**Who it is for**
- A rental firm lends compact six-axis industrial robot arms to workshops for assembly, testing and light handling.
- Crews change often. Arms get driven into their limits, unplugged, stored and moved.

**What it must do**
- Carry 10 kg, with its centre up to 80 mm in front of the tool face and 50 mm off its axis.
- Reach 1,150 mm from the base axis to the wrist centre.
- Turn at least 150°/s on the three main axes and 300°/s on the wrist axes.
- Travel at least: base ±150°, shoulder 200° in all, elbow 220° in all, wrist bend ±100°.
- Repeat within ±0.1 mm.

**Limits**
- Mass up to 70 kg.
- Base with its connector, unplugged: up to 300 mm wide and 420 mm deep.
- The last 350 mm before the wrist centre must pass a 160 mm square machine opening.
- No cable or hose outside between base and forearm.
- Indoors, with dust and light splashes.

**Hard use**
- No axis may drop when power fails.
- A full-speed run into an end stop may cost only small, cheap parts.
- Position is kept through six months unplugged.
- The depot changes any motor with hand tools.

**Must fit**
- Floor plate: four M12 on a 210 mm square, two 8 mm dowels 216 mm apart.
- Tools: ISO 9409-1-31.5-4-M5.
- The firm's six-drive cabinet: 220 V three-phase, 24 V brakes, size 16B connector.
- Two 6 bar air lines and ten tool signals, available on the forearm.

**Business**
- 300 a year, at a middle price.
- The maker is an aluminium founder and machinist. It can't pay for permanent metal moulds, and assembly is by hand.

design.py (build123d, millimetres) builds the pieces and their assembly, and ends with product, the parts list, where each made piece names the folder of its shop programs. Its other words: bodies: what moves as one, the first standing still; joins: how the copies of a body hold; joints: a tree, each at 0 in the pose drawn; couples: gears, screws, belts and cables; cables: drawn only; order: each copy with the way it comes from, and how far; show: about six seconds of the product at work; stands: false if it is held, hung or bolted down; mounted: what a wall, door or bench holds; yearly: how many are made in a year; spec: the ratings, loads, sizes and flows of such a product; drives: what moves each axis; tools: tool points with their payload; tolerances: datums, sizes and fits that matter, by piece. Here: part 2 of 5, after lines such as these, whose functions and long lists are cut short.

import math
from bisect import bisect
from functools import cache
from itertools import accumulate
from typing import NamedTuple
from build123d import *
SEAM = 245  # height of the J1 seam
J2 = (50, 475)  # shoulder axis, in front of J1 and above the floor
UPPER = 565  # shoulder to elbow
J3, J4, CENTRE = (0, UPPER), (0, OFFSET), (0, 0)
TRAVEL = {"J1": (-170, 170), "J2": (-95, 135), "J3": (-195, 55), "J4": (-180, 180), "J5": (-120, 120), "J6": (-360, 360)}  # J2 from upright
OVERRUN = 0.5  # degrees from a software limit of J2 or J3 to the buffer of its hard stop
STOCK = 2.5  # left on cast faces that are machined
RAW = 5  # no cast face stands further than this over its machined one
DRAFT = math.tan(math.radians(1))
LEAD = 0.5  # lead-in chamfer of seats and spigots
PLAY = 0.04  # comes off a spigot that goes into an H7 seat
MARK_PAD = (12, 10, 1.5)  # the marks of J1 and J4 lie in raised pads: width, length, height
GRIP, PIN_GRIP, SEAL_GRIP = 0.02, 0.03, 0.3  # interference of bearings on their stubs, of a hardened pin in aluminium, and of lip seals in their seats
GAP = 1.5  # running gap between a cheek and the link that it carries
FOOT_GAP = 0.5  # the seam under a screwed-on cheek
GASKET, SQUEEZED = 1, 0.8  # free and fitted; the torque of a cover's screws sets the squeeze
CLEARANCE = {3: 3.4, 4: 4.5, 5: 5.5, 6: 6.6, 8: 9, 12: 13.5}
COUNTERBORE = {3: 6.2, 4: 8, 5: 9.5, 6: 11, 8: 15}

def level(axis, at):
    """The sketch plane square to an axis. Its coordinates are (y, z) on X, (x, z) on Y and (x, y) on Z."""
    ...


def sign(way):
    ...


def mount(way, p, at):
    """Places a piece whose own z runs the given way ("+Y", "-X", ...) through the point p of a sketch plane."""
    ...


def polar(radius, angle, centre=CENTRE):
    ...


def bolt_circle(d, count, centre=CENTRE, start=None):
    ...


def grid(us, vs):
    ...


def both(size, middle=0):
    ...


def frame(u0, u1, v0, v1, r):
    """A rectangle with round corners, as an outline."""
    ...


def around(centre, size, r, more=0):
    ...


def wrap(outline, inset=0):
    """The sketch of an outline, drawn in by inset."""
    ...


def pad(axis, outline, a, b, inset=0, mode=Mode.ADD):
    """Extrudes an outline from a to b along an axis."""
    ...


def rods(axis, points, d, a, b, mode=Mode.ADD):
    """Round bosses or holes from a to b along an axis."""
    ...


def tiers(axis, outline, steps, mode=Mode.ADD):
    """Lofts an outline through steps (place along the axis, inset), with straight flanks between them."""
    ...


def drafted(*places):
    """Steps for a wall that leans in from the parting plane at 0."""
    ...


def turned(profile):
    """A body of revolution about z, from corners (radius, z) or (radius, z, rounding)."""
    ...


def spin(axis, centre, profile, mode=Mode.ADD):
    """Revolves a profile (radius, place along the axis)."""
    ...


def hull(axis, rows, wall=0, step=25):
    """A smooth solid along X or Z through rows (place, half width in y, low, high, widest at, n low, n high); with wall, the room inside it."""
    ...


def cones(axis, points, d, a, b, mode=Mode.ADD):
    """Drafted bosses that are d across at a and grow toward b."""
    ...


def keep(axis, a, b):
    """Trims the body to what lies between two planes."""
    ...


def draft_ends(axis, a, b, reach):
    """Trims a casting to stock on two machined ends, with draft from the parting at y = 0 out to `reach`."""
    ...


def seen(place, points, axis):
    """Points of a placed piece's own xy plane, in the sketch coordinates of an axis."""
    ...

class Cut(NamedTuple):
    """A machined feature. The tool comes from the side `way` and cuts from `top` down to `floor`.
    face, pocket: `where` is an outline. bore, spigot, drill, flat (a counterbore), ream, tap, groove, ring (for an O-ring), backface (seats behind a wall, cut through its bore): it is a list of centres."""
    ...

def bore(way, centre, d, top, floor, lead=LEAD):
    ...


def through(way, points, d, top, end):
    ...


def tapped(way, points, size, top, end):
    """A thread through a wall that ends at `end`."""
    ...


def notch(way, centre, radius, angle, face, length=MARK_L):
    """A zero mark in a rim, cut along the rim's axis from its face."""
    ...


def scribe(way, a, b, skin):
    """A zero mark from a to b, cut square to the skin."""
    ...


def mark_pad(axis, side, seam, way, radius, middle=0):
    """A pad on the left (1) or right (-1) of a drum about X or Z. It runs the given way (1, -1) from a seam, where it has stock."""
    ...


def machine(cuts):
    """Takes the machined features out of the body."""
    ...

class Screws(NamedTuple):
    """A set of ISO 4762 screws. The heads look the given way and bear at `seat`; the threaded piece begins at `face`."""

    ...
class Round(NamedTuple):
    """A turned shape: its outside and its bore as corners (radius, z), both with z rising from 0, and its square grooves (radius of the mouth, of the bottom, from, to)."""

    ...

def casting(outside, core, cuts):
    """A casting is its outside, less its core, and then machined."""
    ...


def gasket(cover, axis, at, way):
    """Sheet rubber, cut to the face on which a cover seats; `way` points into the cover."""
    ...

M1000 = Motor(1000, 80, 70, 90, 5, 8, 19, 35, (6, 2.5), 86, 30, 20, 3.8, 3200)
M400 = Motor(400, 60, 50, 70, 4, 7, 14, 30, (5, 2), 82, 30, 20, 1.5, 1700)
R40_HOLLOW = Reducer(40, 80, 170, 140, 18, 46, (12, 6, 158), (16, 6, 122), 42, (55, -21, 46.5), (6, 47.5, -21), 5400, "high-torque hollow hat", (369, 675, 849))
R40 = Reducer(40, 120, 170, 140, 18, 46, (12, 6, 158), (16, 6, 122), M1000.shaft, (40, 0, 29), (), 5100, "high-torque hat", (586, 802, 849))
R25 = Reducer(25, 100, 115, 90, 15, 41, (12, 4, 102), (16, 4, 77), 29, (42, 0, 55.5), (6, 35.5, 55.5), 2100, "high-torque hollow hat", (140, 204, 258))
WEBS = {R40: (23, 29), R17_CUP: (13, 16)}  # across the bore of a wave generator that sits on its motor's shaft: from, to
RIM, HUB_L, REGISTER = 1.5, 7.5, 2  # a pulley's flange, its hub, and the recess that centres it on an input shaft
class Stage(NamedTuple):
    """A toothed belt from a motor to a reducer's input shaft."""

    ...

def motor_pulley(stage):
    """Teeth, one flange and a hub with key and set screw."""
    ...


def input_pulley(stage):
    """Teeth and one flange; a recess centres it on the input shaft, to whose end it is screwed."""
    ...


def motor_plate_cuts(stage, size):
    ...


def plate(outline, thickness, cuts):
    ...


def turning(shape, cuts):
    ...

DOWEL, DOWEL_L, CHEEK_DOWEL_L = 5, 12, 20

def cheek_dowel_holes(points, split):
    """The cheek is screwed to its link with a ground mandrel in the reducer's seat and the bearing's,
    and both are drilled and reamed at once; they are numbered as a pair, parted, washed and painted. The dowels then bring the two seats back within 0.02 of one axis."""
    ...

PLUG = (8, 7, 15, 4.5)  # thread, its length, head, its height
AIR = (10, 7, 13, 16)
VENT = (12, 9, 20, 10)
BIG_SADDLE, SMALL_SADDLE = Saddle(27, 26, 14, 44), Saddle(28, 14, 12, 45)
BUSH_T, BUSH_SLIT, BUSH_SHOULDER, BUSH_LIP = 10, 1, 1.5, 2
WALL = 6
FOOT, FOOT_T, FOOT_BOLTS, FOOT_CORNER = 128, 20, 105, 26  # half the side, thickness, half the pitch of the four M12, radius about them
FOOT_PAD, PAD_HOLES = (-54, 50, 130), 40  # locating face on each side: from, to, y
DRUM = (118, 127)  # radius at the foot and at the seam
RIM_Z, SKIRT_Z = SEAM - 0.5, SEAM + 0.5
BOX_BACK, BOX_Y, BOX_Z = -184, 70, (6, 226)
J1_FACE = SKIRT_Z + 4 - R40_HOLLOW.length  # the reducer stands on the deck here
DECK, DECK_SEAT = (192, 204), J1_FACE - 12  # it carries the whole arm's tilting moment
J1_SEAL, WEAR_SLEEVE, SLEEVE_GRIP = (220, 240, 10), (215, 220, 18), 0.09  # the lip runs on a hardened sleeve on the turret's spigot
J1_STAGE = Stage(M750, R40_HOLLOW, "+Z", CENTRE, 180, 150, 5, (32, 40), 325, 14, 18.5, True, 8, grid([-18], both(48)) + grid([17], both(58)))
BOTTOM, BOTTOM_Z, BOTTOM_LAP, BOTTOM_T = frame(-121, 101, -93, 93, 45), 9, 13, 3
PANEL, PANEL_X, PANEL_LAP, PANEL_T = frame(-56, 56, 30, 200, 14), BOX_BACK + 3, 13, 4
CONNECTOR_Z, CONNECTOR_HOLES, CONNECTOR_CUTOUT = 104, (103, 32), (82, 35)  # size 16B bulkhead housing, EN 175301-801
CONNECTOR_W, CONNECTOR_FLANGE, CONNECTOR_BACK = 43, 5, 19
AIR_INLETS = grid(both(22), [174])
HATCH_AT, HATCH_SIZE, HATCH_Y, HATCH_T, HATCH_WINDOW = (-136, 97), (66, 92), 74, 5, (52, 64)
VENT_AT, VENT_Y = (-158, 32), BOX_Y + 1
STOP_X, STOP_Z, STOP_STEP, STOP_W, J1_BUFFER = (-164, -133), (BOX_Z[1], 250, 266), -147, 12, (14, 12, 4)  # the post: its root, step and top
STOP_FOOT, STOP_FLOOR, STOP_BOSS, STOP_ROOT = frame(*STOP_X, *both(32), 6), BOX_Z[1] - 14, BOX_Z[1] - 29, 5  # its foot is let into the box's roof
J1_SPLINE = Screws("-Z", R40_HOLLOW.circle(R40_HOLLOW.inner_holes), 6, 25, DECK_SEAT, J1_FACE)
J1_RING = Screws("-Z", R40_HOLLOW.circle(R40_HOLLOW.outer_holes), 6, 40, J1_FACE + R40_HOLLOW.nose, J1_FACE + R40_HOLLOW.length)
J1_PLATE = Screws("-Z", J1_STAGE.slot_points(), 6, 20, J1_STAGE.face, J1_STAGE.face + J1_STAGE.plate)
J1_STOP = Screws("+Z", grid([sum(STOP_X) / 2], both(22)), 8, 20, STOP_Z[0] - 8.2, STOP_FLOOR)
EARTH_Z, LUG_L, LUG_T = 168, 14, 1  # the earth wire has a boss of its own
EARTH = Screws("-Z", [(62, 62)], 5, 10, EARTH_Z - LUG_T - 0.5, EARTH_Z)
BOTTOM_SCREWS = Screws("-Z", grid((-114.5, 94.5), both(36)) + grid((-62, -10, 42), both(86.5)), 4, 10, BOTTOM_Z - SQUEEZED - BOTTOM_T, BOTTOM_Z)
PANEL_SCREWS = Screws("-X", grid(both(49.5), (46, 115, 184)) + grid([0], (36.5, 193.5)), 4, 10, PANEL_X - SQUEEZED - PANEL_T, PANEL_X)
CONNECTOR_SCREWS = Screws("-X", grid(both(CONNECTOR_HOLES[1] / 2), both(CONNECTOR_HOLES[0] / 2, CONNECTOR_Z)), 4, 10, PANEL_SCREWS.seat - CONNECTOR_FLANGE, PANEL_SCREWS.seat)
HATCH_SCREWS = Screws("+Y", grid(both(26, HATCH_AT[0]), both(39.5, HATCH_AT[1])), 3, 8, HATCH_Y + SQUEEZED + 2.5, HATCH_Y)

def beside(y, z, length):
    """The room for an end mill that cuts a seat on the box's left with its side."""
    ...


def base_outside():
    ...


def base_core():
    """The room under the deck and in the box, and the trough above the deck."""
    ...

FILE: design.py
BASE_CUTS = [
    Cut("face", "-Z", frame(*both(FOOT + 8), *both(FOOT + 8), 0), -2 * STOCK - 1, 0),
    Cut("pocket", "-Z", [(u, v, r + 1) for u, v, r in BOTTOM], 0, BOTTOM_Z),
    Cut("pocket", "-Z", frame(DRUM[1], DRUM[1] + 22, *both(FOOT + 14), 10.5), 0, FOOT_T + 3),  # the foot's front edge is a datum
    bore("-Z", CENTRE, R40_HOLLOW.inner_holes[2] + 12, DECK_SEAT - STOCK, DECK_SEAT, 0),
    Cut("flat", "-Z", J1_PLATE.points, J1_PLATE.face - STOCK - 1, J1_PLATE.face, 18),
    J1_PLATE.blind(),
    Cut("flat", "-Z", EARTH.points, EARTH_Z - STOCK - 1, EARTH_Z, 18),
    EARTH.blind(),
    BOTTOM_SCREWS.blind(),
    through("-Z", grid(both(FOOT_BOLTS), both(FOOT_BOLTS)), CLEARANCE[12], 0, FOOT_T + 1),
    Cut("ream", "-Z", grid([0], both(108)), 0, 10, 8),  # dowels to the floor plate
    Cut("face", "+Z", [(0, 0, DRUM[1] + 2)], RIM_Z + RAW + 1, RIM_Z),
    bore("+Z", CENTRE, J1_SEAL[1], RIM_Z, RIM_Z - J1_SEAL[2] - 1, 1),
    bore("+Z", CENTRE, R40_HOLLOW.inner, J1_FACE + 3, J1_FACE),
    Cut("pocket", "+Z", [(u, v, r + 0.1) for u, v, r in STOP_FOOT], BOX_Z[1] + 1, STOP_FLOOR),
    Cut("flat", "+Z", grid(both(FOOT_BOLTS), both(FOOT_BOLTS)), FOOT_T + 2, FOOT_T - 1, 26),
    J1_SPLINE.clear(from_behind=True),
    J1_STOP.through(STOP_BOSS),
    Cut("pocket", "-X", [(u, v, r + 1) for u, v, r in PANEL], BOX_BACK - 1, PANEL_X),
    PANEL_SCREWS.blind(),
    Cut("pocket", "-X", beside(HATCH_Y, HATCH_AT[1], HATCH_SIZE[1]), BOX_BACK, HATCH_AT[0] + HATCH_SIZE[0] / 2 + 1),
    Cut("pocket", "-X", beside(VENT_Y, VENT_AT[1], 15), BOX_BACK, VENT_AT[0] + 12),
    tapped("+Y", [VENT_AT], VENT[0], VENT_Y, VENT_Y - 10),
    HATCH_SCREWS.blind(),
    notch("+Z", CENTRE, DRUM[1] + MARK_PAD[2], 90, RIM_Z, MARK_PAD[1] + 0.5),
    *(cut for way, y in (("+Y", FOOT_PAD[2]), ("-Y", -FOOT_PAD[2])) for cut in (
        Cut("pocket", "-Z", frame(FOOT_PAD[0] - 12, FOOT_PAD[1] + 12, *both(11, y + sign(way) * 11), 10.5), 0, FOOT_T),
        Cut("tap", way, grid(both(PAD_HOLES), [FOOT_T / 2]), y, y - sign(way) * 12, 8),
        Cut("ream", way, [(0, FOOT_T / 2)], y, y - sign(way) * 8, DOWEL))),
]


def make_base():
    return casting(base_outside(), base_core(), BASE_CUTS)


def make_wear_sleeve():
    """Its long lead-in and the spigot's chamfer open the seal's lip."""
    inner, outer, length = WEAR_SLEEVE[0] / 2, WEAR_SLEEVE[1] / 2, WEAR_SLEEVE[2]
    return turned([(inner, 0), (outer - 2, 0), (outer, 4), (outer, length), (inner + LEAD, length), (inner, length - LEAD)])


@cache
def make_earth_lug():
    with BuildPart() as lug:
        pad("Z", [(0, 0, 5), (2 - LUG_L, 0, 2)], -LUG_T, 0)
        rods("Z", [CENTRE], 5.3, -LUG_T, 0, Mode.SUBTRACT)
    return lug.part


def ring_gasket(outline, lap, screws):
    with BuildPart() as sheet:
        pad("Z", outline, 0, GASKET)
        pad("Z", outline, 0, GASKET, lap, Mode.SUBTRACT)
        rods("Z", screws.points, CLEARANCE[screws.size], 0, GASKET, Mode.SUBTRACT)
    return sheet.part


def make_bottom_plate():
    return plate(BOTTOM, BOTTOM_T, [through("+Z", BOTTOM_SCREWS.points, CLEARANCE[4], BOTTOM_T, 0)])


def make_bottom_gasket():
    return ring_gasket(BOTTOM, BOTTOM_LAP, BOTTOM_SCREWS)


PANEL_THREADS = [tapped("+Z", AIR_INLETS, AIR[0], PANEL_T, 0), tapped("+Z", CONNECTOR_SCREWS.points, CONNECTOR_SCREWS.size, PANEL_T, 0)]


def make_connector_plate():
    cutout = Cut("pocket", "+Z", around((0, CONNECTOR_Z), CONNECTOR_CUTOUT[::-1], 3), PANEL_T, 0)
    return plate(PANEL, PANEL_T, [cutout, through("+Z", PANEL_SCREWS.points, CLEARANCE[4], PANEL_T, 0), *PANEL_THREADS])


def make_connector_gasket():
    return ring_gasket(PANEL, PANEL_LAP, PANEL_SCREWS)


CONNECTOR_AT = Location(Plane((PANEL_SCREWS.seat, 0, CONNECTOR_Z), (0, 0, 1), (-1, 0, 0)))


def make_connector():
    """Bulkhead housing; z = 0 is the plate's outer face. The gasket that it comes with is drawn as part of its flange"""
    with BuildPart() as housing:
        pad("Z", around(CENTRE, (113, CONNECTOR_W), 4), 0, CONNECTOR_FLANGE)
        pad("Z", around(CENTRE, (93, CONNECTOR_W), 4), CONNECTOR_FLANGE, 29)
        pad("Z", around(CENTRE, (80, 33), 2), 0, 29, mode=Mode.SUBTRACT)
        rods("Z", grid(both(CONNECTOR_HOLES[0] / 2), both(CONNECTOR_HOLES[1] / 2)), CLEARANCE[4], 0, CONNECTOR_FLANGE, Mode.SUBTRACT)
    return housing.part


def make_connector_insert():
    with BuildPart() as insert:
        pad("Z", around(CENTRE, (80, 33), 2), -CONNECTOR_BACK, 26)
        rods("Z", grid(range(-33, 34, 6), range(-10, 11, 5)), 2.5, 20, 26, Mode.SUBTRACT)
    return insert.part


LEVER_GRIP = (54, 34)
LEVER = [(28, 14, 5), (*LEVER_GRIP, 3), (33, 50, 3), (22, 50, 2.5), (24, 39, -7)]


@cache
def make_connector_lever():
    """Two hooks and the rod between them."""
    with BuildPart() as lever:
        for side in (-1, 1):
            pad("Y", LEVER, side * CONNECTOR_W / 2, side * (CONNECTOR_W / 2 + 2))
        rods("Y", [LEVER_GRIP], 4, *both(CONNECTOR_W / 2))
    return lever.part


@cache
def make_lever_grip():
    with BuildPart() as grip:
        spin("Y", LEVER_GRIP, [(2, -21), (7, -21, 1), (7, 21, 1), (2, 21)])
    return grip.part


# The hatch's z points into the box. It carries the back-up cell and the encoder board
HATCH = Location(Plane((HATCH_AT[0], HATCH_Y + SQUEEZED, HATCH_AT[1]), (1, 0, 0), (0, -1, 0)))
HATCH_HOLES = [(x - HATCH_AT[0], z - HATCH_AT[1]) for x, z in HATCH_SCREWS.points]
HATCH_BOSS, BOARD_SIZE, BOARD_T = 5, (48, 60), 1.6
STANDOFF = (3, 5.5, 30, 5, 7)  # thread, across flats, length, male and female ends
BOARD_HOLES = grid(both(20), both(26))
BOARD_Z = HATCH_BOSS + STANDOFF[2]
BOARD_SCREWS = Screws("+Z", BOARD_HOLES, 3, 6, BOARD_Z + BOARD_T, BOARD_Z)
CELL, CELL_Z = (14.5, 25), HATCH_BOSS + 9.25  # ER14250
HOLDER_SCREWS = Screws("+Z", grid([0], both(20)), 3, 6, HATCH_BOSS + 2, HATCH_BOSS)
ENCODER_SOCKETS = grid(both(12), (-5, 5, 15))  # JST PH, for J1 to J6; the outer pin of each takes its cable's screen
TRUNK_SOCKET, CELL_SOCKET, SOCKET_H = (0, -16), (0, 25), 6
HATCH_CUTS = [
    Cut("tap", "+Z", BOARD_HOLES + HOLDER_SCREWS.points, HATCH_BOSS, HATCH_BOSS - 5.8, 3),
    through("+Z", HATCH_HOLES, CLEARANCE[3], 0, -HATCH_T),
    Cut("flat", "-Z", HATCH_HOLES, -HATCH_T, HATCH_Y + SQUEEZED - HATCH_SCREWS.seat, COUNTERBORE[3]),
]
HATCH_OUTLINE, HATCH_PLATEAU = around(CENTRE, HATCH_SIZE, 5), around(CENTRE, BOARD_SIZE, 4)


def make_battery_hatch():
    with BuildPart() as hatch:
        pad("Z", HATCH_OUTLINE, -HATCH_T, 0)
        pad("Z", HATCH_PLATEAU, 0, HATCH_BOSS)
        machine(HATCH_CUTS)
    return hatch.part


def make_hatch_gasket():
    with BuildPart() as sheet:
        pad("Z", HATCH_OUTLINE, 0, GASKET)
        pad("Z", around(CENTRE, HATCH_WINDOW, 4), 0, GASKET, mode=Mode.SUBTRACT)
        rods("Z", HATCH_HOLES, CLEARANCE[3], 0, GASKET, Mode.SUBTRACT)
    return sheet.part


def make_encoder_board():
    return plate(around(CENTRE, BOARD_SIZE, 0), BOARD_T, [through("+Z", BOARD_HOLES, 3.2, BOARD_T, 0)])


def make_cell_holder():
    with BuildPart() as holder:
        pad("Z", around(CENTRE, (17, 48), 3), HATCH_BOSS, HOLDER_SCREWS.seat)
        pad("Z", around(CENTRE, (17, 30), 1), HATCH_BOSS, CELL_Z + 2.5)
        rods("Y", [(0, CELL_Z)], CELL[0], *both(CELL[1] / 2), Mode.SUBTRACT)
        machine([HOLDER_SCREWS.clear()])
    return holder.part


def make_cell():
    with BuildPart() as cell:
        rods("Y", [(0, CELL_Z)], CELL[0], *both(CELL[1] / 2))
    return cell.part


J1_PLATE_OUTLINE = [(-34, -46, 10), (14, -56, 10), (34, -56, 10), (34, 56, 10), (14, 56, 10), (-34, 46, 10)]
BRACKET_T, BRACKET_DROP = 4, 66
BRACKET_OUTLINE = frame(-30, 30, -BRACKET_DROP - 9, J1_STAGE.plate + 2, 4)
BRACKET_SCREWS = Screws("+X", grid(both(30 - 6), [J1_STAGE.plate / 2]), 4, 12, 44 + BRACKET_T, 44)
BRACKET_SADDLE = BIG_SADDLE.screws("+X", (0, -BRACKET_DROP), BRACKET_SCREWS.seat)._replace(length=6)
BRACKET_THREADS = tapped("+Z", BRACKET_SADDLE.points, 4, BRACKET_T, 0)
J1_PLATE_CUTS = [*motor_plate_cuts(J1_STAGE, J1_PLATE.size), BRACKET_SCREWS.blind()]


def make_j1_motor_plate():
    return plate(J1_PLATE_OUTLINE, J1_STAGE.plate, J1_PLATE_CUTS)


def make_harness_bracket():
    return plate(BRACKET_OUTLINE, BRACKET_T, [through("+Z", BRACKET_SCREWS.points, CLEARANCE[4], BRACKET_T, 0), BRACKET_THREADS])


def make_j1_motor_pulley():
    return motor_pulley(J1_STAGE)


def make_j1_input_pulley():
    return input_pulley(J1_STAGE)


J1_POST = frame(*STOP_X, *both(STOP_W / 2), 0)
J1_STOP_CUTS = [Cut("face", "+Z", frame(STOP_X[0] - 8, STOP_STEP, *both(STOP_W), 0), STOP_Z[2], STOP_Z[1]), J1_STOP.sunk(STOP_Z[0]), J1_STOP.clear()]


def make_j1_stop():
    """In an overrun the post bends at its root, at about 14 kN, and so takes the arm's 250 J within 30 degrees; it is then replaced."""
    with BuildPart() as stop:
        pad("Z", STOP_FOOT, STOP_FLOOR, STOP_Z[0])
        pad("Z", J1_POST, STOP_Z[0], STOP_Z[2])
        fillet([e for e in stop.edges().filter_by(Axis.X) if abs(e.center().Y) < STOP_W and abs(e.center().Z - STOP_Z[0]) < 0.01], STOP_ROOT)
        machine(J1_STOP_CUTS)
    return stop.part


def tube(outside, bore, flange, thickness, length):
    """A flanged liner for a hollow shaft, its mouths eased for the harness."""
    r, b = outside / 2, bore / 2
    return Round([(flange / 2, 0), (flange / 2, thickness), (r, thickness), (r, length - LEAD), (r - LEAD, length)], [(b + 1.5, 0), (b, 1.5), (b, length - 0.4), (b + 0.4, length)])


J1_TUBE_Z = SEAM + 12
J1_TUBE = tube(R40_HOLLOW.bore - 2, 36, 66, 3, 94)
J1_TUBE_SCREWS = Screws("+Z", bolt_circle(55, 4), 3, 8, 3, 0)
J1_TUBE_CUT = J1_TUBE_SCREWS.clear(from_behind=True)


def make_j1_cable_tube():
    return turning(J1_TUBE, [J1_TUBE_CUT])


# ---------------------------------------------------------------- turret and J2
SPIGOT_Z = SKIRT_Z - WEAR_SLEEVE[2] - 2
TURRET_ROWS = [(SPIGOT_Z - 6, 127, -127, 127, 0, 2, 2), (SKIRT_Z, 127, -127, 127, 0, 2, 2), (274, 128, -127, 134, 2, 2.05, 2.1), (305, 131, -126, 150, 9, 2.2, 2.35), (375, 140, -119, 200, 30, 2.6, 2.7),
               (475, 150, -102, 240, 50, 3.2, 3.2), (530, 148, -102, 240, 52, 3.3, 3.3), (576, 142, -102, 240, 52, 3.3, 3.3)]
HUB_R, HUB_Y = 94, 85  # the upper arm's hub
TURRET_SIDE = [(-140, 210, 10), (150, 210, 10), (152, 243, 10), (146, 301, -42), (*J2, HUB_R + 1), (-138, 285, 10)]
TURRET_EDGE = 10
CHEEK_Y = HUB_Y + GAP  # the cheeks' machined faces; as cast they lie 1 further out
SLOT_Z, DOME_Z, DOME_X, DOME_Y, DOME_R, STEP_X = 300, 340, 108, 66, 50, 55
LUG, LUG_Y = [(104, SKIRT_Z, 3), (139, SKIRT_Z, 3), (139, 263, 3), (104, 284, 3)], 11  # meets the J1 stop; a rib runs up from it to the dome
TURRET_SPLIT, TURRET_LEDGE, TURRET_COVER_Y = 70, 274, 104
TURRET_FLOOR = (SEAM + 8, SEAM + 17)
TURRET_POSTS = [polar(R40_HOLLOW.outer_holes[2] / 2, a) for a in (60, 120)]  # between J1's screws; they carry the left cheek's wall, and feed it as it freezes
TURRET_RIB = 16  # width of those posts and of the feeding ribs
TURRET_WINDOW, CHEEK_WINDOW = (frame(-30, front, 281, 320, 12) for front in (30, 47))  # the cheek's also clears the earth screw
J2_FACE = -74  # the reducer's face in the hub
J2_BEARING, J2_BEARING_Y = (100, 125, 13), CHEEK_Y  # 6820
WASHER, WASHER_FREE, WASHER_T = 2, 4, 0.5  # a wave washer's fitted and free height, and its strip
J2_WAVES, J3_WAVES = 8, 4
SIDE_PLUG, DRAIN_PLUG = ((38, 512), -147), ((-125, 421), 130)  # they drain and vent the J2 reducer's grease chamber, which is filled from the hub's plug
SIDE_RIB_Y = SIDE_PLUG[1] + 15  # the inner face of the rib that feeds the side plug's boss; the plug's hole runs through it
FRONT_PLUG = ((0, 303), DOME_X - 5.5)  # for greasing the harness where J1 twists it
J2_CLOCK, J2_MARK = 15, 135  # the reducer is turned so that the drain passes midway between two of its screws; the zero marks' angle

J2_RING = Screws("+Y", bolt_circle(R40.outer_holes[2], R40.outer_holes[0], J2, 2 * J2_CLOCK), 6, 40, J2_FACE - R40.nose, J2_FACE - R40.length)
TURRET_CHEEK_SCREWS = Screws("+Y", [(95, 284), (-88, 287), (-62, 326), (-54, 300), (44, 326)], 6, 20, TURRET_SPLIT + 8, TURRET_SPLIT)
CHEEK_RECESS = frame(88.5, 120, 268, 291, 5)  # the front one lies in an open recess
TURRET_COVER_SCREWS = Screws("+Y", [(38, 284), (110, 365), (133, 456), (57, 559), (-26, 512), (-72, 400), (-38, 284)], 4, 16, TURRET_COVER_Y + 8, TURRET_COVER_Y)
TURRET_DOWELS = [(-44, 326), (60, 289)]
TURRET_DOWEL_HOLES = cheek_dowel_holes(TURRET_DOWELS, TURRET_SPLIT)
TURRET_EARTH = Screws("+Y", [(39, 293)], 5, 10, TURRET_SPLIT + LUG_T + 0.5, TURRET_SPLIT)  # on the bare split face, which also bonds the cheek
TURRET_SADDLE_AT, TURRET_SADDLE_Y = (22, 378), 100
TURRET_SADDLE = BIG_SADDLE.screws("+Y", TURRET_SADDLE_AT, TURRET_SADDLE_Y)

# Each J2 stop block is let 10 mm into its casting, so that a blow bears on the seat's wall and not on the screws
ARM_STOP_ANGLE, ARM_STOP_HALF, ARM_STOP_R = 6, 12, (HUB_R + 0.5, 119)  # the block on the upper arm is a sector, so that its flanks meet the buffers squarely
J2_BUFFER = (25, 13, 24)  # it folds at 18 kN, and takes 190 J (the arm at full speed with its payload, and the rotor) in 10.5 mm, 5.5 degrees
STOP_R, STOP_SEAT, STOP_T, STOP_LUG = 109, 40, 10.5, 13  # a shoulder stop is a round foot with a lug behind the buffer
STOP_Y, STOP_BOSS_Y, STOP_HOLES = -CHEEK_Y - STOP_T, -CHEEK_Y - STOP_T - 13, grid([-10], both(7))
SHOULDER_STOPS = [Pos(J2[0], 0, J2[1]) * Rot(0, limit + ARM_STOP_ANGLE + way * (ARM_STOP_HALF + OVERRUN), 0) * mount("+Y", (way * J2_BUFFER[2], STOP_R), STOP_Y) * Rot(0, 0, 90 - way * 90)
                  for limit, way in zip(TRAVEL["J2"][::-1], (1, -1))]
STOP_SEATS = [seen(place, [CENTRE], "Y")[0] for place in SHOULDER_STOPS]
STOP_SCREWS = Screws("+Z", STOP_HOLES, 6, 16, STOP_T - 6.5, 0)
SHOULDER_STOP_SCREWS = Screws("+Y", [p for place in SHOULDER_STOPS for p in seen(place, STOP_HOLES, "Y")], STOP_SCREWS.size, STOP_SCREWS.length, STOP_Y + STOP_SCREWS.seat, STOP_Y)


@cache
def turret_skin(wall=0):
    with BuildPart() as skin:
        add(hull("Z", TURRET_ROWS, wall))
        tiers("Y", TURRET_SIDE, [(at, inset + wall) for at, inset in drafted(-160, 0, 160)], Mode.INTERSECT)
        flanks = skin.faces().sort_by(SortBy.AREA)[-2:]
        fillet([e for flank in flanks for e in flank.edges() if e.center().Z > SEAM and abs(e.center().Y) > 1], TURRET_EDGE - wall)
    return skin.part


@cache
def turret_pocket(wall=0):
    """The gap between the cheeks, with the dome over the J1 bore standing in it."""
    with BuildPart() as dome:
        pad("Y", frame(-60, DOME_X - wall, 200, DOME_Z - wall, DOME_R - wall), *both(DOME_Y - wall))
        fillet([e for e in dome.edges() if abs(abs(e.center().Y) - DOME_Y + wall) < 0.01], 20 - wall)
    with BuildPart() as pocket:
        pad("X", frame(*both(CHEEK_Y + 1 + wall), SLOT_Z - wall, 600, 16 + wall), -170, 170)
        add(dome.part, mode=Mode.SUBTRACT)
        pad("Y", frame(-200, STEP_X - wall, 200, DOME_Z - wall - 0.5, 10 - wall), -100, 100, mode=Mode.SUBTRACT)
        if not wall:
            for side in (-1, 1):
                rods("Y", [J2], 2 * HUB_R - 6, side * (CHEEK_Y - STOCK), side * 100, Mode.SUBTRACT)
    return pocket.part


@cache
def turret_outside():
    with BuildPart() as turret:
        add(turret_skin())
        draft_ends("Z", SKIRT_Z, 700, DRUM[1])
        with BuildPart():
            rods("Z", [CENTRE], WEAR_SLEEVE[0] + 2 * STOCK, SPIGOT_Z - 2 * RAW, SKIRT_Z)
            draft_ends("Z", SPIGOT_Z, 700, DRUM[1])
        tiers("Y", LUG, drafted(-LUG_Y, 0, LUG_Y))
        mark_pad("Z", 1, SKIRT_Z, 1, DRUM[1])
        pad("X", [(TURRET_SPLIT + STOCK, TURRET_LEDGE + STOCK + 1.5, 0), (160, TURRET_LEDGE + STOCK, 0), (160, 600, 0), (TURRET_SPLIT + STOCK, 600, 0)], -170, 170, mode=Mode.SUBTRACT)
    return turret.part


@cache
def turret_core():
    """The pocket, the room under the dome and in the right cheek, and the reducer's grease chamber."""
    with BuildPart() as room:
        add(turret_skin(WALL))
        keep("Z", TURRET_FLOOR[0], 600)
        add(turret_pocket(WALL), mode=Mode.SUBTRACT)
        pad("X", frame(TURRET_SPLIT - 10, 200, TURRET_LEDGE - WALL, 700, 4), -170, 170, mode=Mode.SUBTRACT)
        spin("Z", CENTRE, [(0, SEAM), (96, SEAM), (87, TURRET_FLOOR[1], 4), (72, TURRET_FLOOR[1], 3), (67, TURRET_FLOOR[0] + 2, 4), (42, TURRET_FLOOR[0] + 2, 4), (37, TURRET_FLOOR[1], 3),
                           (0, TURRET_FLOOR[1])], Mode.SUBTRACT)
        pad("Y", frame(80, DRUM[1], SEAM, TURRET_FLOOR[1] + 8, 4), *both(LUG_Y + 4), mode=Mode.SUBTRACT)
        rods("Z", TURRET_POSTS, TURRET_RIB, TURRET_FLOOR[0], TURRET_LEDGE, Mode.SUBTRACT)
        for a in (0, 120, 240):  # ribs feed the floor's hub, its bolt ring and the plugs' bosses as they freeze
            pad("Z", [(*polar(r, a), TURRET_RIB / 2) for r in (36, 76)], SEAM, TURRET_FLOOR[1] - 1, mode=Mode.SUBTRACT)
        pad("Y", frame(*both(TURRET_RIB / 2), SEAM, TURRET_FLOOR[1] + 1, 0), -DRUM[1] - WALL, -76, mode=Mode.SUBTRACT)
        pad("X", frame(*both(TURRET_RIB / 2), SEAM, FRONT_PLUG[0][1], 0), FRONT_PLUG[1] - 10, DRUM[1], mode=Mode.SUBTRACT)
        pad("Y", [(*p, TURRET_RIB / 2) for p in (SIDE_PLUG[0], polar(76, 105, J2))], SIDE_RIB_Y, -160, mode=Mode.SUBTRACT)
        spin("Y", J2, [(68, -160), (92, -160), (92, -80), (68, -80)], Mode.SUBTRACT)
        rods("Y", STOP_SEATS, STOP_SEAT + 12, STOP_BOSS_Y, -CHEEK_Y, Mode.SUBTRACT)
        rods("X", [DRAIN_PLUG[0]], 22, 104, 140, Mode.SUBTRACT)  # the drain runs in metal from the chamber to its plug
        rods("Y", [SIDE_PLUG[0]], 22, SIDE_PLUG[1] + 9, -160, Mode.SUBTRACT)
        rods("X", [FRONT_PLUG[0]], 22, FRONT_PLUG[1] - 9, 120, Mode.SUBTRACT)
        rods("Y", [J2], 136, -110, -80)
        pad("Y", TURRET_WINDOW, TURRET_SPLIT - 16, TURRET_SPLIT + 5)
    with BuildPart() as core:
        add(turret_pocket())
        keep("Y", -100, TURRET_SPLIT + 5)
        add(room.part)
        spin("Z", CENTRE, [(0, SPIGOT_Z - 9), (WEAR_SLEEVE[0] / 2 - WALL, SPIGOT_Z - 9), (WEAR_SLEEVE[0] / 2 - WALL, SEAM + 1.5, 3), (0, SEAM + 1.5)])
    return core.part


TURRET_CUTS = [
    Cut("face", "-Z", [(0, 0, 145)], SPIGOT_Z - 6, SPIGOT_Z),
    Cut("spigot", "-Z", [CENTRE], SPIGOT_Z, SKIRT_Z, WEAR_SLEEVE[0] + SLEEVE_GRIP, 1.5, 290),
    bore("-Z", CENTRE, R40_HOLLOW.outer, SEAM + 1.5, J1_RING.face),
    bore("-Z", CENTRE, 2 * J1_TUBE.outside[0][0] + 0.4, J1_RING.face, J1_TUBE_Z),
    bore("-Z", CENTRE, R40_HOLLOW.bore - 2, J1_TUBE_Z, TURRET_FLOOR[1] + 1, 0),
    J1_RING.through(TURRET_FLOOR[1]),
    tapped("-Z", J1_TUBE_SCREWS.points, 3, J1_TUBE_Z, TURRET_FLOOR[1]),
    Cut("pocket", "+Y", frame(-150, 150, TURRET_LEDGE, 362, 10.5), DRUM[1] + 4, TURRET_SPLIT),
    bore("+Y", J2, 2 * HUB_R, STOCK - CHEEK_Y + 0.5, -CHEEK_Y, 0),
    bore("+Y", J2, R40.outer, -CHEEK_Y, J2_RING.face, 1),
    Cut("flat", "+Y", STOP_SEATS, -CHEEK_Y + STOCK, STOP_Y, STOP_SEAT),
    J2_RING.blind(),
    SHOULDER_STOP_SCREWS.through(STOP_BOSS_Y),
    TURRET_CHEEK_SCREWS.through(TURRET_SPLIT - 10),
    TURRET_EARTH.through(TURRET_SPLIT - 10),
    scribe("+Y", (0, SEAM - 2), (0, SKIRT_Z + MARK_PAD[1]), DRUM[1] + MARK_PAD[2]),
    notch("+Y", J2, HUB_R - 1, J2_MARK, -CHEEK_Y),
    Cut("flat", "-Y", [SIDE_PLUG[0]], -152, SIDE_PLUG[1], 16),
    tapped("-Y", [SIDE_PLUG[0]], PLUG[0], SIDE_PLUG[1], SIDE_RIB_Y),
    *(cut for at, x in (DRAIN_PLUG, FRONT_PLUG) for cut in (Cut("flat", "+X", [at], x + 10, x, 16), tapped("+X", [at], PLUG[0], x, x - 9))),
    through("+X", [DRAIN_PLUG[0]], 4, DRAIN_PLUG[1] - 9, 84),
]


def make_turret():
    return casting(turret_outside(), turret_core(), [*TURRET_CUTS, TURRET_DOWEL_HOLES])


def above_ledge(rise, a, b):
    """Trims the body to what stands on the turret's ledge between two planes of y, with a drafted foot."""
    z = TURRET_LEDGE + rise
    pad("X", [(a, z, 0), (b, z + (b - a) * DRAFT, 0), (b, 600, 0), (a, 600, 0)], -170, 170, mode=Mode.INTERSECT)


@cache
def turret_cheek_outside():
    with BuildPart() as cheek:
        add(turret_skin())
        above_ledge(FOOT_GAP - STOCK, TURRET_SPLIT - STOCK, TURRET_COVER_Y + STOCK)
    return cheek.part

@cache
def turret_cheek_core():
    with BuildPart() as room:
        add(turret_skin(WALL + 1))
        above_ledge(WALL, TURRET_CHEEK_SCREWS.seat + 2, TURRET_COVER_Y + 5)
        add(turret_pocket(WALL), mode=Mode.SUBTRACT)
        rods("Y", [J2], J2_BEARING[1] + 14, 80, 120, Mode.SUBTRACT)
        rods("Y", TURRET_COVER_SCREWS.points, 15, 70, 120, Mode.SUBTRACT)
        rods("Y", TURRET_CHEEK_SCREWS.points[:2], 30, 70, 120, Mode.SUBTRACT)
        pad("Y", around(TURRET_SADDLE_AT, (60, 18), 6), 80, TURRET_SADDLE_Y + STOCK, mode=Mode.SUBTRACT)
        pad("Y", CHEEK_WINDOW, TURRET_SPLIT - 5, TURRET_SPLIT + 16)
        rods("Y", [J2], J2_BEARING[1] - 6, 80, TURRET_COVER_Y + 5)
    with BuildPart() as core:
        add(turret_pocket())
        keep("Y", TURRET_SPLIT - 5, 100)
        add(room.part)
    return core.part


def foot_cut(way, a, b):
    return Cut("pocket", way, frame(-135, 135, TURRET_LEDGE - 24, TURRET_LEDGE + FOOT_GAP, 10.5), a, b)


TURRET_CHEEK_CUTS = [
    Cut("face", "-Y", frame(-140, 140, 260, 350, 0), TURRET_SPLIT - STOCK - 1, TURRET_SPLIT),
    bore("-Y", J2, 2 * HUB_R, CHEEK_Y - STOCK - 0.5, CHEEK_Y, 0),
    bore("-Y", J2, J2_BEARING[1], CHEEK_Y, J2_BEARING_Y + J2_BEARING[2] + WASHER),
    foot_cut("-Y", TURRET_SPLIT, TURRET_COVER_Y + 0.5),
    Cut("face", "+Y", frame(-120, 160, 260, 580, 0), TURRET_COVER_Y + STOCK + 1, TURRET_COVER_Y),
    Cut("pocket", "+Y", around(TURRET_SADDLE_AT, (60, 18), 6.5, 1), TURRET_COVER_Y, TURRET_SADDLE_Y),
    Cut("pocket", "+Y", CHEEK_RECESS, TURRET_COVER_Y, TURRET_CHEEK_SCREWS.seat),
    TURRET_CHEEK_SCREWS._replace(points=TURRET_CHEEK_SCREWS.points[1:]).sunk(TURRET_COVER_Y),
    TURRET_CHEEK_SCREWS.clear(from_behind=True),
    TURRET_COVER_SCREWS.blind(),
    TURRET_SADDLE.blind(),
]


def make_turret_cheek():
    return casting(turret_cheek_outside(), turret_cheek_core(), [*TURRET_CHEEK_CUTS, TURRET_DOWEL_HOLES])


COVER_WALL = 4
TURRET_COVER_FACE = TURRET_COVER_Y + SQUEEZED


@cache
def turret_cover_outside():
    with BuildPart() as cover:
        add(turret_skin())
        above_ledge(-STOCK, TURRET_COVER_FACE - STOCK, 160)
    return cover.part


@cache
def turret_cover_core():
    with BuildPart() as room:
        add(turret_skin(COVER_WALL + 1))
        above_ledge(WALL, TURRET_COVER_Y - RAW, 160)
        cones("Y", TURRET_COVER_SCREWS.points, 14, TURRET_COVER_Y - RAW - 1, 155, Mode.SUBTRACT)
    return room.part


TURRET_COVER_CUTS = [
    Cut("face", "-Y", frame(-120, 160, 260, 580, 0), TURRET_COVER_FACE - STOCK - 1, TURRET_COVER_FACE),
    foot_cut("-Y", TURRET_COVER_FACE, DRUM[1] + 3),
    TURRET_COVER_SCREWS.sunk(152),
    TURRET_COVER_SCREWS.clear(from_behind=True),
]


@cache
def make_turret_cover():
    return casting(turret_cover_outside(), turret_cover_core(), TURRET_COVER_CUTS)


def make_turret_gasket():
    return gasket(make_turret_cover(), "Y", TURRET_COVER_FACE, "+")


STOP_OUTLINE, STOP_LUG_OUTLINE, STOP_H = [(*CENTRE, STOP_SEAT / 2 - 0.05)], frame(0, STOP_LUG, *both(J2_BUFFER[0] / 2), 1), STOP_T + J2_BUFFER[1]
STOP_CUTS = [STOP_SCREWS.sunk(STOP_T), STOP_SCREWS.clear()]


@cache
def make_shoulder_stop():
    with BuildPart() as stop:
        pad("Z", STOP_OUTLINE, 0, STOP_T)
        pad("Z", STOP_LUG_OUTLINE, STOP_T, STOP_H)
        machine(STOP_CUTS)
    return stop.part


def make_wave_washer(bearing, waves):
    """At its fitted height, with its crests drawn 0.1 into the outer ring and the seat's floor."""
    rise, angles = WASHER - WASHER_T + 0.2, [45 * k / waves for k in range(8 * waves)]
    inner, outer = (Edge.make_spline([(*polar(bearing[1] / 2 - inset, a), rise * math.sin(math.radians(a * waves / 2)) ** 2 - 0.1) for a in angles], periodic=True) for inset in (3, 0.3))
    with BuildPart() as washer:
        add(Solid.extrude(Face.make_surface_from_curves(inner, outer), (0, 0, WASHER_T)))
    return washer.part


# ---------------------------------------------------------------- upper arm and J3
ARM_WALL = 5.5
ARM_SIDE = [(0, 0, HUB_R), (698, 260, -650), (-24, 380, 76)]  # the cranked profile
ARM_FRONT, ARM_Y, ARM_FACET = 63, 72, 27  # half widths of the front and over the sides; the bevel between them
OVAL_TURN, OVAL_R, OVAL_L, OVAL_Y = 7.5, 80, 216, 120  # the covers stand turned against the line from J2 to J3
OVAL_AT = Pos(0, 0, UPPER) * Rot(0, OVAL_TURN, 0)
BLEND = 26  # the ovals run out this far on the arm's sides
FORK_Y, FORK_FLOOR, ELBOW_Y = 84, -168, 52
BOSS_Y, TUB_Y = ELBOW_Y + GAP, FORK_Y + 7
ARM_SPLIT, ARM_STEP = 58, 240  # the left cheek is screwed on here
HUB_WALL, HUB_MOUTH = J2_FACE + 12, 136
J2_STUB_Y, J2_STUB_D = 77, 166
J3_FACE = 3 - ELBOW_Y
J3_SEAL, IDLE_BEARING, J3_BEARING_Y = (R25.inner, 120, 6), (50, 65, 7), 64  # 6810
PIN_R, PIN_ANGLE, PIN_D, PIN_L, PIN_PROUD, GROOVE_W = 69.5, -15, 12, 30, 10, 13  # the elbow's stop pin runs in a groove of the right boss
J3_BUFFER, J3_STROKE = (30, 11, 9.5), 11  # one lies at each end of the groove; it folds at 5.7 kN, and takes 75 J (the forearm at full speed with its payload, and the rotor) in 13 mm, 11 degrees
J3_CONTACTS = [(PIN_ANGLE - limit + way * OVERRUN, way) for limit, way in zip(TRAVEL["J3"][::-1], (-1, 1))]  # where the pin meets a buffer, and which way it then runs
J3_BUFFERS_AT = [Pos(0, 0, UPPER) * Rot(0, 90 - angle - way * math.degrees(math.asin((J3_BUFFER[0] + PIN_D) / 2 / PIN_R)), 0) * mount("+Y", (0, PIN_R - 0.75), -BOSS_Y - PIN_PROUD) * Rot(0, 0, 90 + way * 90)
                 for angle, way in J3_CONTACTS]
J3_BUFFER_SEAT = frame(-10, J3_BUFFER[0] / 2, *both(J3_BUFFER[1] / 2 + 0.1), 2.1)

HUB_BORE, EAR_R, EAR_W, EAR_T, EAR_Y = 104, 59.5, 12, 6, HUB_WALL + 4  # the adapter's four ears lie on bosses between the spline's screws
J2_SPLINE_CLOCK, J2_MOTOR_CLOCK, J2_PORT, J2_PORT_Y = -6, 16.5, -51, HUB_WALL - 8  # the ears and the grease passage each lie midway between two of those screws
HUB_PLUG = Pos(0, -55, 0) * Rot(0, 90 - J2_PORT, 0) * Pos(0, 0, HUB_R - 2.5) * Rot(-20, 0, 0)  # grease goes in here, on the motor's side, through the teeth and out at the turret's plugs
HUB_PLUG_SIZE, HUB_PASSAGE = (10, 8), (4, 44)  # thread and length of the plug; diameter and depth of the passage
HUB_PLUG_THREAD = Cut("tap", "+Z", [CENTRE], 4, -HUB_PLUG_SIZE[1] - 1.6, HUB_PLUG_SIZE[0])


def on_oval(*points):
    """Points across and along the oval, from J3."""
    return seen(OVAL_AT * Location(Plane.XZ), points, "Y")


def oval_outline(outline):
    return [(*p, c[2]) for p, c in zip(on_oval(*(c[:2] for c in outline)), outline)]


OVAL = oval_outline([(0, -OVAL_L, OVAL_R), (0, 0, OVAL_R)])
OVAL_HOLES = [(0, 71), *grid(both(71), (-30, -130)), (0, -OVAL_L - 71)]
OVAL_PLUGS = grid(both(20), [-261])
J3_STAGE = Stage(M400, R25, "-Y", J3, -90 - OVAL_TURN, -87.5, 5, (30, 36), 600, 14, 15, True, 7, grid(both(24), both(39)))
J3_PULLEY_AT = mount("-Y", J3, J3_FACE - R25.shaft[2] + REGISTER)
J3_FLOOR = J3_FACE - R25.length - 10
ARM_WINDOW = oval_outline(frame(-34, 34, -284, -185, 28))
GAUGE_AT, GAUGE_SIZE, GAUGE_HOLES = (0, -97), (74, 24, 12), grid(both(26), [0])
ARM_SADDLE_AT, ARM_SADDLE_Y = on_oval((0, -112))[0], TUB_Y + 5

J2_SPLINE = Screws("+Y", bolt_circle(R40.inner_holes[2], R40.inner_holes[0], start=180 / R40.inner_holes[0] + J2_SPLINE_CLOCK), 6, 25, HUB_WALL, J2_FACE)
J2_MOTOR = Screws("-Z", M1000.holes, 5, 16, -M1000.flange, 0)
J2_ADAPTER = Screws("+Y", bolt_circle(2 * EAR_R, 4, start=J2_MOTOR_CLOCK), 5, 16, EAR_Y + EAR_T, EAR_Y)
J2_SHAFT = M1000.shaft_screw(WEBS[R40][1] - WEBS[R40][0], 16)
J2_STUB = Screws("+Y", bolt_circle(151, 8), 4, 12, J2_STUB_Y + 3.8, J2_STUB_Y)
ARM_STOP_Y, ARM_STOP_T, ARM_STOP_CORNER = 10 - ARM_Y, 23.5, 3.5
ARM_STOP_AT = Rot(0, ARM_STOP_ANGLE, 0) * mount("-Y", CENTRE, ARM_STOP_Y)
ARM_STOP_OUTLINE = [(side * (v * math.tan(math.radians(ARM_STOP_HALF)) - ARM_STOP_CORNER / math.cos(math.radians(ARM_STOP_HALF))), v, ARM_STOP_CORNER)
                    for side in (1, -1) for v in (ARM_STOP_R[0] + ARM_STOP_CORNER, ARM_STOP_R[1] - ARM_STOP_CORNER)[::side]]
ARM_STOP_SEAT = [(*p, ARM_STOP_CORNER + 0.05) for p in seen(ARM_STOP_AT, [c[:2] for c in ARM_STOP_OUTLINE], "Y")]
ARM_STOP_SCREWS = Screws("+Z", grid(both(12), [sum(ARM_STOP_R) / 2]), 6, 25, 14, 0)
J3_RING = Screws("+Y", R25.circle(R25.outer_holes, J3), 4, 35, J3_FACE - R25.nose, J3_FACE - R25.length)
J3_PLATE = Screws("-Y", J3_STAGE.slot_points(), 4, 16, J3_STAGE.face - J3_STAGE.plate, J3_STAGE.face)
ARM_CHEEK_SCREWS = Screws("+Y", [(38, 252), (-85, 252), *on_oval(*grid(both(58), [-188]), *grid(both(50), [-252]))], 5, 16, ARM_SPLIT + 5.5, ARM_SPLIT)
ARM_DOWELS = on_oval(*grid(both(60), [-220]))
ARM_DOWEL_HOLES = cheek_dowel_holes(ARM_DOWELS, ARM_SPLIT)
OVAL_SCREWS = Screws("+Y", on_oval(*OVAL_HOLES), 4, 12, OVAL_Y + 5, OVAL_Y)
GAUGE_PLACE = OVAL_AT * mount("+Y", GAUGE_AT, -FORK_Y - 1)
GAUGE_SCREWS = Screws("+Z", GAUGE_HOLES, 5, 16, 6, 0)
ARM_SADDLE = BIG_SADDLE.screws("+Y", ARM_SADDLE_AT, ARM_SADDLE_Y, -OVAL_TURN)


@cache
def arm_skin():
    with BuildPart() as arm:
        tiers("Y", ARM_SIDE, [(-ARM_Y, ARM_FACET), *drafted(-ARM_FRONT, 0, ARM_FRONT), (ARM_Y, ARM_FACET)])
        fillet([e for e in arm.edges() if abs(abs(e.center().Y) - ARM_Y) < 0.01], 40)
        tiers("Y", [(0, 0, HUB_R)], drafted(-HUB_Y - STOCK, 0, HUB_Y + STOCK))
        tiers("Y", OVAL, drafted(-OVAL_Y - STOCK, 0, OVAL_Y + STOCK))
        with BuildPart():  # the ovals blend into the arm's sides
            flare = [(OVAL_R + BLEND, ARM_FRONT - 1), (OVAL_R - 1, ARM_Y + 3, 14), (OVAL_R - 3, ARM_Y + 18), (0, ARM_Y + 18)]
            spin("Y", OVAL[0][:2], flare + [(r, -y, *rounding) for r, y, *rounding in flare[::-1]])
            tiers("Y", ARM_SIDE, [(at, inset + 0.2) for at, inset in drafted(-100, 0, 100)], Mode.INTERSECT)
    return arm.part


@cache
def fork_pocket(wall=0):
    """The gap between the elbow cheeks, with their two bosses standing in it."""
    with BuildPart() as pocket:
        extrude(OVAL_AT * (level("X", 0) * wrap(frame(*both(FORK_Y + wall), FORK_FLOOR - wall, 100, 14 + wall))), 100, both=True)
        if not wall:
            for side in (-1, 1):
                tiers("Y", [(*J3, OVAL_R + 0.5)], [(side * (BOSS_Y - STOCK), 0), (side * 100, 0)], Mode.SUBTRACT)
    return pocket.part


def tub(side):
    """The room under an oval cover."""
    with BuildPart() as room:
        pad("Y", OVAL, side * TUB_Y, side * (OVAL_Y + 5), 8)
        rods("Y", OVAL_SCREWS.points, 13, side * (OVAL_Y - 16), side * (OVAL_Y + 6), Mode.SUBTRACT)
    return room.part


@cache
def upper_arm_outside():
    with BuildPart() as arm:
        add(arm_skin())
        pad("X", [(ARM_SPLIT + STOCK, ARM_STEP + STOCK + 1, 0), (130, ARM_STEP + STOCK, 0), (130, 700, 0), (ARM_SPLIT + STOCK, 700, 0)], -150, 150, mode=Mode.SUBTRACT)
    return arm.part


@cache
def upper_arm_core():
    """The fork, the hollow of the arm and its hub, and the belt's room."""
    with BuildPart() as room:
        tiers("Y", ARM_SIDE, [(ARM_WALL - ARM_Y, ARM_FACET + 1), (5 - ARM_FRONT, ARM_WALL + 1), (ARM_FRONT - 5, ARM_WALL + 1), (ARM_Y - ARM_WALL, ARM_FACET + 1)])
        rods("Y", [CENTRE], 2 * HUB_R - 12, -100, HUB_WALL + STOCK, Mode.SUBTRACT)
        spin("Y", CENTRE, [(0, HUB_WALL + STOCK), (HUB_R - 7.5, HUB_WALL + STOCK, 4), (HUB_R - 7.5, J2_STUB_Y - 9, 4), (0, J2_STUB_Y - 9)])
        pad("Y", OVAL, J3_STAGE.face + 9.5, ARM_SPLIT, 7)
        with BuildPart():  # the wall keeps its thickness under the right oval's blend
            spin("Y", OVAL[0][:2], [(0, 0), (OVAL_R + BLEND, 0), (OVAL_R + BLEND, ARM_WALL + 2 - ARM_FRONT), (OVAL_R - 10, -ARM_Y), (0, -ARM_Y)])
            pad("Y", ARM_SIDE, -ARM_Y, -ARM_FRONT / 2, ARM_WALL + 2, Mode.INTERSECT)
        add(fork_pocket(WALL), mode=Mode.SUBTRACT)
        pad("X", frame(ARM_SPLIT - 10, 130, ARM_STEP - 8, 700, 4), -150, 150, mode=Mode.SUBTRACT)
        pad("Y", ARM_STOP_SEAT, -ARM_Y, ARM_STOP_Y + 12, -7, Mode.SUBTRACT)
        cones("Y", J2_ADAPTER.points, 14, EAR_Y + STOCK, HUB_WALL, Mode.SUBTRACT)
        add(HUB_PLUG * turned([(0, -34), (5.5, -34), (5.5, -18), (9, -14), (9, 0), (0, 0)]), mode=Mode.SUBTRACT)
        pad("Y", ARM_WINDOW, ARM_SPLIT - 14, ARM_SPLIT + 5)
        pad("Y", oval_outline(frame(-32, 32, -J3_STAGE.span - 40, 33 - J3_STAGE.span, 6)), -TUB_Y - 2, J3_STAGE.face + 12)
    with BuildPart() as belt_room:
        add(tub(-1))
        spin("Y", J3, [(63.5, -TUB_Y - 1), (72, -TUB_Y - 1), (72, -BOSS_Y - 16, 3), (63.5, -BOSS_Y - 16, 3)])
        spin("Y", J3, [(30, -80), (63.5, -80), (63.5, J3_FLOOR, 4), (30, J3_FLOOR)], Mode.SUBTRACT)
        rods("Y", [J3], 60, -TUB_Y - 1, -80)
        rods("Y", seen(GAUGE_PLACE, GAUGE_HOLES, "Y"), 14, -FORK_Y, -FORK_Y - 11, Mode.SUBTRACT)
    with BuildPart() as core:
        add(fork_pocket())
        keep("Y", -100, ARM_SPLIT + 5)
        pad("Y", [(*J3, OVAL_R + 3)], 0, ARM_SPLIT + 5)
        add(room.part)
        add(belt_room.part)
    return core.part


def seat_for(place, size, way, top, floor, play=2.5):
    """A machined seat under a screwed block."""
    x, y = size[0] / 2 + play - 4.5, size[1] / 2 + play - 4.5
    corners = [(*p, 4.5) for p in seen(place, [(-x, -y), (x, -y), (x, y), (-x, y)], "Y")]
    return Cut("pocket", way, corners if way == "-Y" else corners[::-1], top, floor)


def block_threads(place, screws, way, face, end):
    return tapped(way, seen(place, screws.points, "Y"), screws.size, face, end)


UPPER_ARM_CUTS = [
    Cut("face", "+Y", [(0, 0, HUB_R + 1)], HUB_Y + STOCK + 1, HUB_Y),
    Cut("pocket", "+Y", frame(-130, 85, ARM_STEP, 425, 10.5), ARM_Y + 1, ARM_SPLIT),
    bore("+Y", CENTRE, J2_STUB_D, HUB_Y, J2_STUB_Y),
    bore("+Y", CENTRE, HUB_MOUTH, J2_STUB_Y, J2_STUB_Y - 10, 0),
    bore("+Y", CENTRE, HUB_BORE + 4, EAR_Y + STOCK + 0.5, HUB_WALL, 0),
    bore("+Y", CENTRE, HUB_BORE, HUB_WALL, J2_FACE - 0.5, 1),
    Cut("face", "+Y", [(*J3, OVAL_R + 2)], STOCK - BOSS_Y + 1, -BOSS_Y),
    bore("+Y", J3, J3_SEAL[1], -BOSS_Y, -BOSS_Y - J3_SEAL[2]),
    bore("+Y", J3, R25.outer, -BOSS_Y - J3_SEAL[2], J3_RING.face),
    Cut("groove", "+Y", [J3], -BOSS_Y, -BOSS_Y - PIN_PROUD, GROOVE_W, outer=2 * PIN_R, arc=tuple(angle + way * J3_STROKE for angle, way in J3_CONTACTS)),
    *(Cut("pocket", "+Y", [(*p, J3_BUFFER_SEAT[0][2]) for p in seen(place, [c[:2] for c in J3_BUFFER_SEAT[::-1]], "Y")], -BOSS_Y, -BOSS_Y - PIN_PROUD) for place in J3_BUFFERS_AT),
    seat_for(GAUGE_PLACE, GAUGE_SIZE, "+Y", 0.5 - FORK_Y, -FORK_Y - 1),
    J2_SPLINE.sunk(EAR_Y + STOCK + 0.5, 12),
    Cut("flat", "+Y", J2_ADAPTER.points, EAR_Y + STOCK + 0.5, EAR_Y, 16),
    J2_STUB.through(J2_STUB_Y - 9),
    J3_RING.through(J3_FLOOR, from_behind=True),
    ARM_CHEEK_SCREWS.through(ARM_SPLIT - 10),
    block_threads(GAUGE_PLACE, GAUGE_SCREWS, "+Y", -FORK_Y - 1, -FORK_Y - 11),
    Cut("face", "-Y", oval_outline([(0, -OVAL_L, OVAL_R + 2), (0, 0, OVAL_R + 2)]), -OVAL_Y - STOCK - 1, -OVAL_Y),
    Cut("face", "-Y", [(0, 0, HUB_R + 1)], -HUB_Y - STOCK - 1, -HUB_Y),
    bore("-Y", CENTRE, R40.inner, -HUB_Y, J2_FACE),
    Cut("pocket", "-Y", oval_outline(frame(-49, 49, -J3_STAGE.span - 41, 41 - J3_STAGE.span, 8.5)), -TUB_Y - 1, J3_STAGE.face),
    Cut("pocket", "-Y", ARM_STOP_SEAT, -ARM_Y - 0.5, ARM_STOP_Y),
    notch("-Y", CENTRE, HUB_R - 1.5, J2_MARK, -HUB_Y),
    J2_SPLINE.clear(from_behind=True),
    J3_PLATE.through(J3_STAGE.face + 9.5),
    OVAL_SCREWS.mirrored().blind(),
    block_threads(ARM_STOP_AT, ARM_STOP_SCREWS, "-Y", ARM_STOP_Y, ARM_STOP_Y + 12),
]


def make_upper_arm():
    with BuildPart() as arm:
        add(casting(upper_arm_outside(), upper_arm_core(), [*UPPER_ARM_CUTS, J2_ADAPTER.blind(), ARM_DOWEL_HOLES]))
        size, (pilot, floor), top, (d, depth) = HUB_PLUG_THREAD.d, HUB_PLUG_THREAD.pilot, HUB_PLUG_THREAD.top, HUB_PASSAGE
        add(HUB_PLUG * turned([(0, -depth), (d / 2, -depth), (d / 2, floor), (pilot / 2, floor), (pilot / 2, HUB_PLUG_THREAD.floor), (size / 2, HUB_PLUG_THREAD.floor), (size / 2, top), (0, top)]), mode=Mode.SUBTRACT)
    return arm.part


@cache
def arm_cheek_outside():
    with BuildPart() as cheek:
        add(arm_skin())
        pad("X", [(BOSS_Y - STOCK, ARM_STEP + FOOT_GAP - STOCK, 0), (130, ARM_STEP - FOOT_GAP, 0), (130, 700, 0), (BOSS_Y - STOCK, 700, 0)], -150, 150, mode=Mode.INTERSECT)
    return cheek.part


@cache
def arm_cheek_core():
    with BuildPart() as lower:
        pad("Y", OVAL, ARM_SPLIT + 8, TUB_Y + 1, 8)
        add(fork_pocket(7), mode=Mode.SUBTRACT)
        rods("Y", ARM_DOWELS, 12, ARM_SPLIT, ARM_SPLIT + 11, Mode.SUBTRACT)
        keep("Z", 0, UPPER - 100)
    with BuildPart() as core:
        add(tub(1))
        add(lower.part)
        spin("Y", J3, [(IDLE_BEARING[1] / 2 - 3, 50), (IDLE_BEARING[1] / 2 - 3, J3_BEARING_Y + 12), (39, J3_BEARING_Y + 12), (41, J3_BEARING_Y + 5, 3), (64, J3_BEARING_Y + 5), (66, BOSS_Y + 7), (72, BOSS_Y + 7),
                       (72, TUB_Y + 1), (0, TUB_Y + 1), (0, 50)])
        pad("Y", [(*p, 9) for p in ARM_SADDLE.points], FORK_Y + 1, ARM_SADDLE_Y + STOCK, mode=Mode.SUBTRACT)
        pad("Y", ARM_WINDOW, 48, ARM_SPLIT + 10)
        with BuildPart():
            add(fork_pocket())
            keep("Y", 48, 100)
    return core.part


ARM_CHEEK_CUTS = [
    Cut("face", "-Y", [(*J3, OVAL_R + 2)], BOSS_Y - STOCK - 1, BOSS_Y),
    Cut("face", "-Y", frame(-125, 80, ARM_STEP - 10, 420, 0), BOSS_Y - STOCK - 1, ARM_SPLIT),
    bore("-Y", J3, 116, BOSS_Y, J3_BEARING_Y - 1, 0),
    bore("-Y", J3, IDLE_BEARING[1], J3_BEARING_Y - 1, J3_BEARING_Y + IDLE_BEARING[2] + WASHER),
    Cut("pocket", "-Y", frame(-125, 80, ARM_STEP - 24, ARM_STEP + FOOT_GAP, 10.5), ARM_SPLIT, ARM_Y + 1),
    Cut("face", "+Y", oval_outline([(0, -OVAL_L, OVAL_R + 2), (0, 0, OVAL_R + 2)]), OVAL_Y + STOCK + 1, OVAL_Y),
    Cut("pocket", "+Y", [(*p, 10) for p in ARM_SADDLE.points], ARM_SADDLE_Y + STOCK + 1, ARM_SADDLE_Y),
    ARM_CHEEK_SCREWS.sunk(ARM_Y + 1),
    ARM_CHEEK_SCREWS.clear(from_behind=True),
    OVAL_SCREWS.blind(),
    ARM_SADDLE.blind(),
]


def make_upper_arm_cheek():
    return casting(arm_cheek_outside(), arm_cheek_core(), [*ARM_CHEEK_CUTS, ARM_DOWEL_HOLES])


# An oval cover is drawn about J3, with z = 0 on its seat.
OVAL_EDGE, OVAL_FLAT, OVAL_CROWN, OVAL_SKIRT, THIN_WALL = 78, 45, 15.2, 7, 3.5
OVAL_COVER_AT = [OVAL_AT * Rot(0, 0, turn) * mount("-Y", CENTRE, -OVAL_Y - SQUEEZED) for turn in (0, 180)]
OVAL_COVER_SCREWS = Screws("+Z", OVAL_HOLES, 4, 12, OVAL_SCREWS.seat - OVAL_Y - SQUEEZED, 0)
OVAL_PLUG_Z = OVAL_CROWN - 1.5
OVAL_COVER_CUTS = [
    Cut("face", "-Z", [(0, -OVAL_L, OVAL_EDGE + 2), (0, 0, OVAL_EDGE + 2)], -STOCK - 1, 0),
    OVAL_COVER_SCREWS.sunk(OVAL_CROWN),
    OVAL_COVER_SCREWS.clear(from_behind=True),
    Cut("flat", "+Z", OVAL_PLUGS, OVAL_CROWN + 1, OVAL_PLUG_Z, 16),
    tapped("+Z", OVAL_PLUGS, PLUG[0], OVAL_PLUG_Z, OVAL_PLUG_Z - 8),
]


def oval_dome(edge, crown, skirt, bottom):
    with BuildPart() as dome:
        with BuildSketch(Plane.XZ) as half:
            with BuildLine():
                Polyline((OVAL_FLAT, crown), (0, crown), (0, bottom), (edge, bottom), (edge - 0.4, skirt))
                TangentArc((OVAL_FLAT, crown), (edge - 0.4, skirt), tangent=(1, -0.12))
            make_face()
            fillet(half.vertices().sort_by_distance((edge, skirt, 0))[0], 5)
            mirror(about=Plane.YZ)
        extrude(amount=OVAL_L)
        end = half.sketch.face().split(Plane.YZ, Keep.TOP)
        add([Solid.revolve(end, 180, Axis.Z), Pos(0, -OVAL_L) * Solid.revolve(end, 180, -Axis.Z)])
    return dome.part


def oval_cover_outside():
    return oval_dome(OVAL_EDGE, OVAL_CROWN, OVAL_SKIRT, -STOCK)


@cache
def oval_cover_core():
    with BuildPart() as room:
        add(oval_dome(OVAL_EDGE - 6, OVAL_CROWN - THIN_WALL, OVAL_SKIRT - 1.5, -RAW))
        cones("Z", OVAL_HOLES, 13, -RAW - 1, OVAL_CROWN, Mode.SUBTRACT)
        cones("Z", OVAL_PLUGS, 17, OVAL_PLUG_Z - 8, OVAL_CROWN, Mode.SUBTRACT)
    return room.part


@cache
def make_oval_cover():
    return casting(oval_cover_outside(), oval_cover_core(), OVAL_COVER_CUTS)


@cache
def make_oval_gasket():
    return gasket(make_oval_cover(), "Z", 0, "+")


def stub(flange, thickness, shoulder, bearing, hole, flare):
    """A hollow stub shaft: its flange is its pilot, the bearing is pressed against a shoulder, and a groove in the bore holds the harness bush."""
    r, seat, top = (flange - PLAY) / 2, bearing[0] / 2 + GRIP / 2, shoulder + bearing[2]
    neck = [(r, thickness), (seat + 2, thickness), (seat + 2, shoulder)] if shoulder > thickness else [(r, shoulder)]
    return Round([(r - LEAD, 0), (r, LEAD), *neck, (seat, shoulder), (seat, top - LEAD), (seat - LEAD, top)], [(hole / 2 + flare[0], 0), (hole / 2, flare[1]), (hole / 2, top - 1), (hole / 2 + 1, top)],
                 [(hole / 2, hole / 2 + BUSH_SHOULDER, top - BUSH_LIP - BUSH_T, top - BUSH_LIP)])


J2_STUB_BORE, J2_LEADS = 90, [(-37, 4), (-35, -8)]  # the J2 motor's power and encoder leads pass here
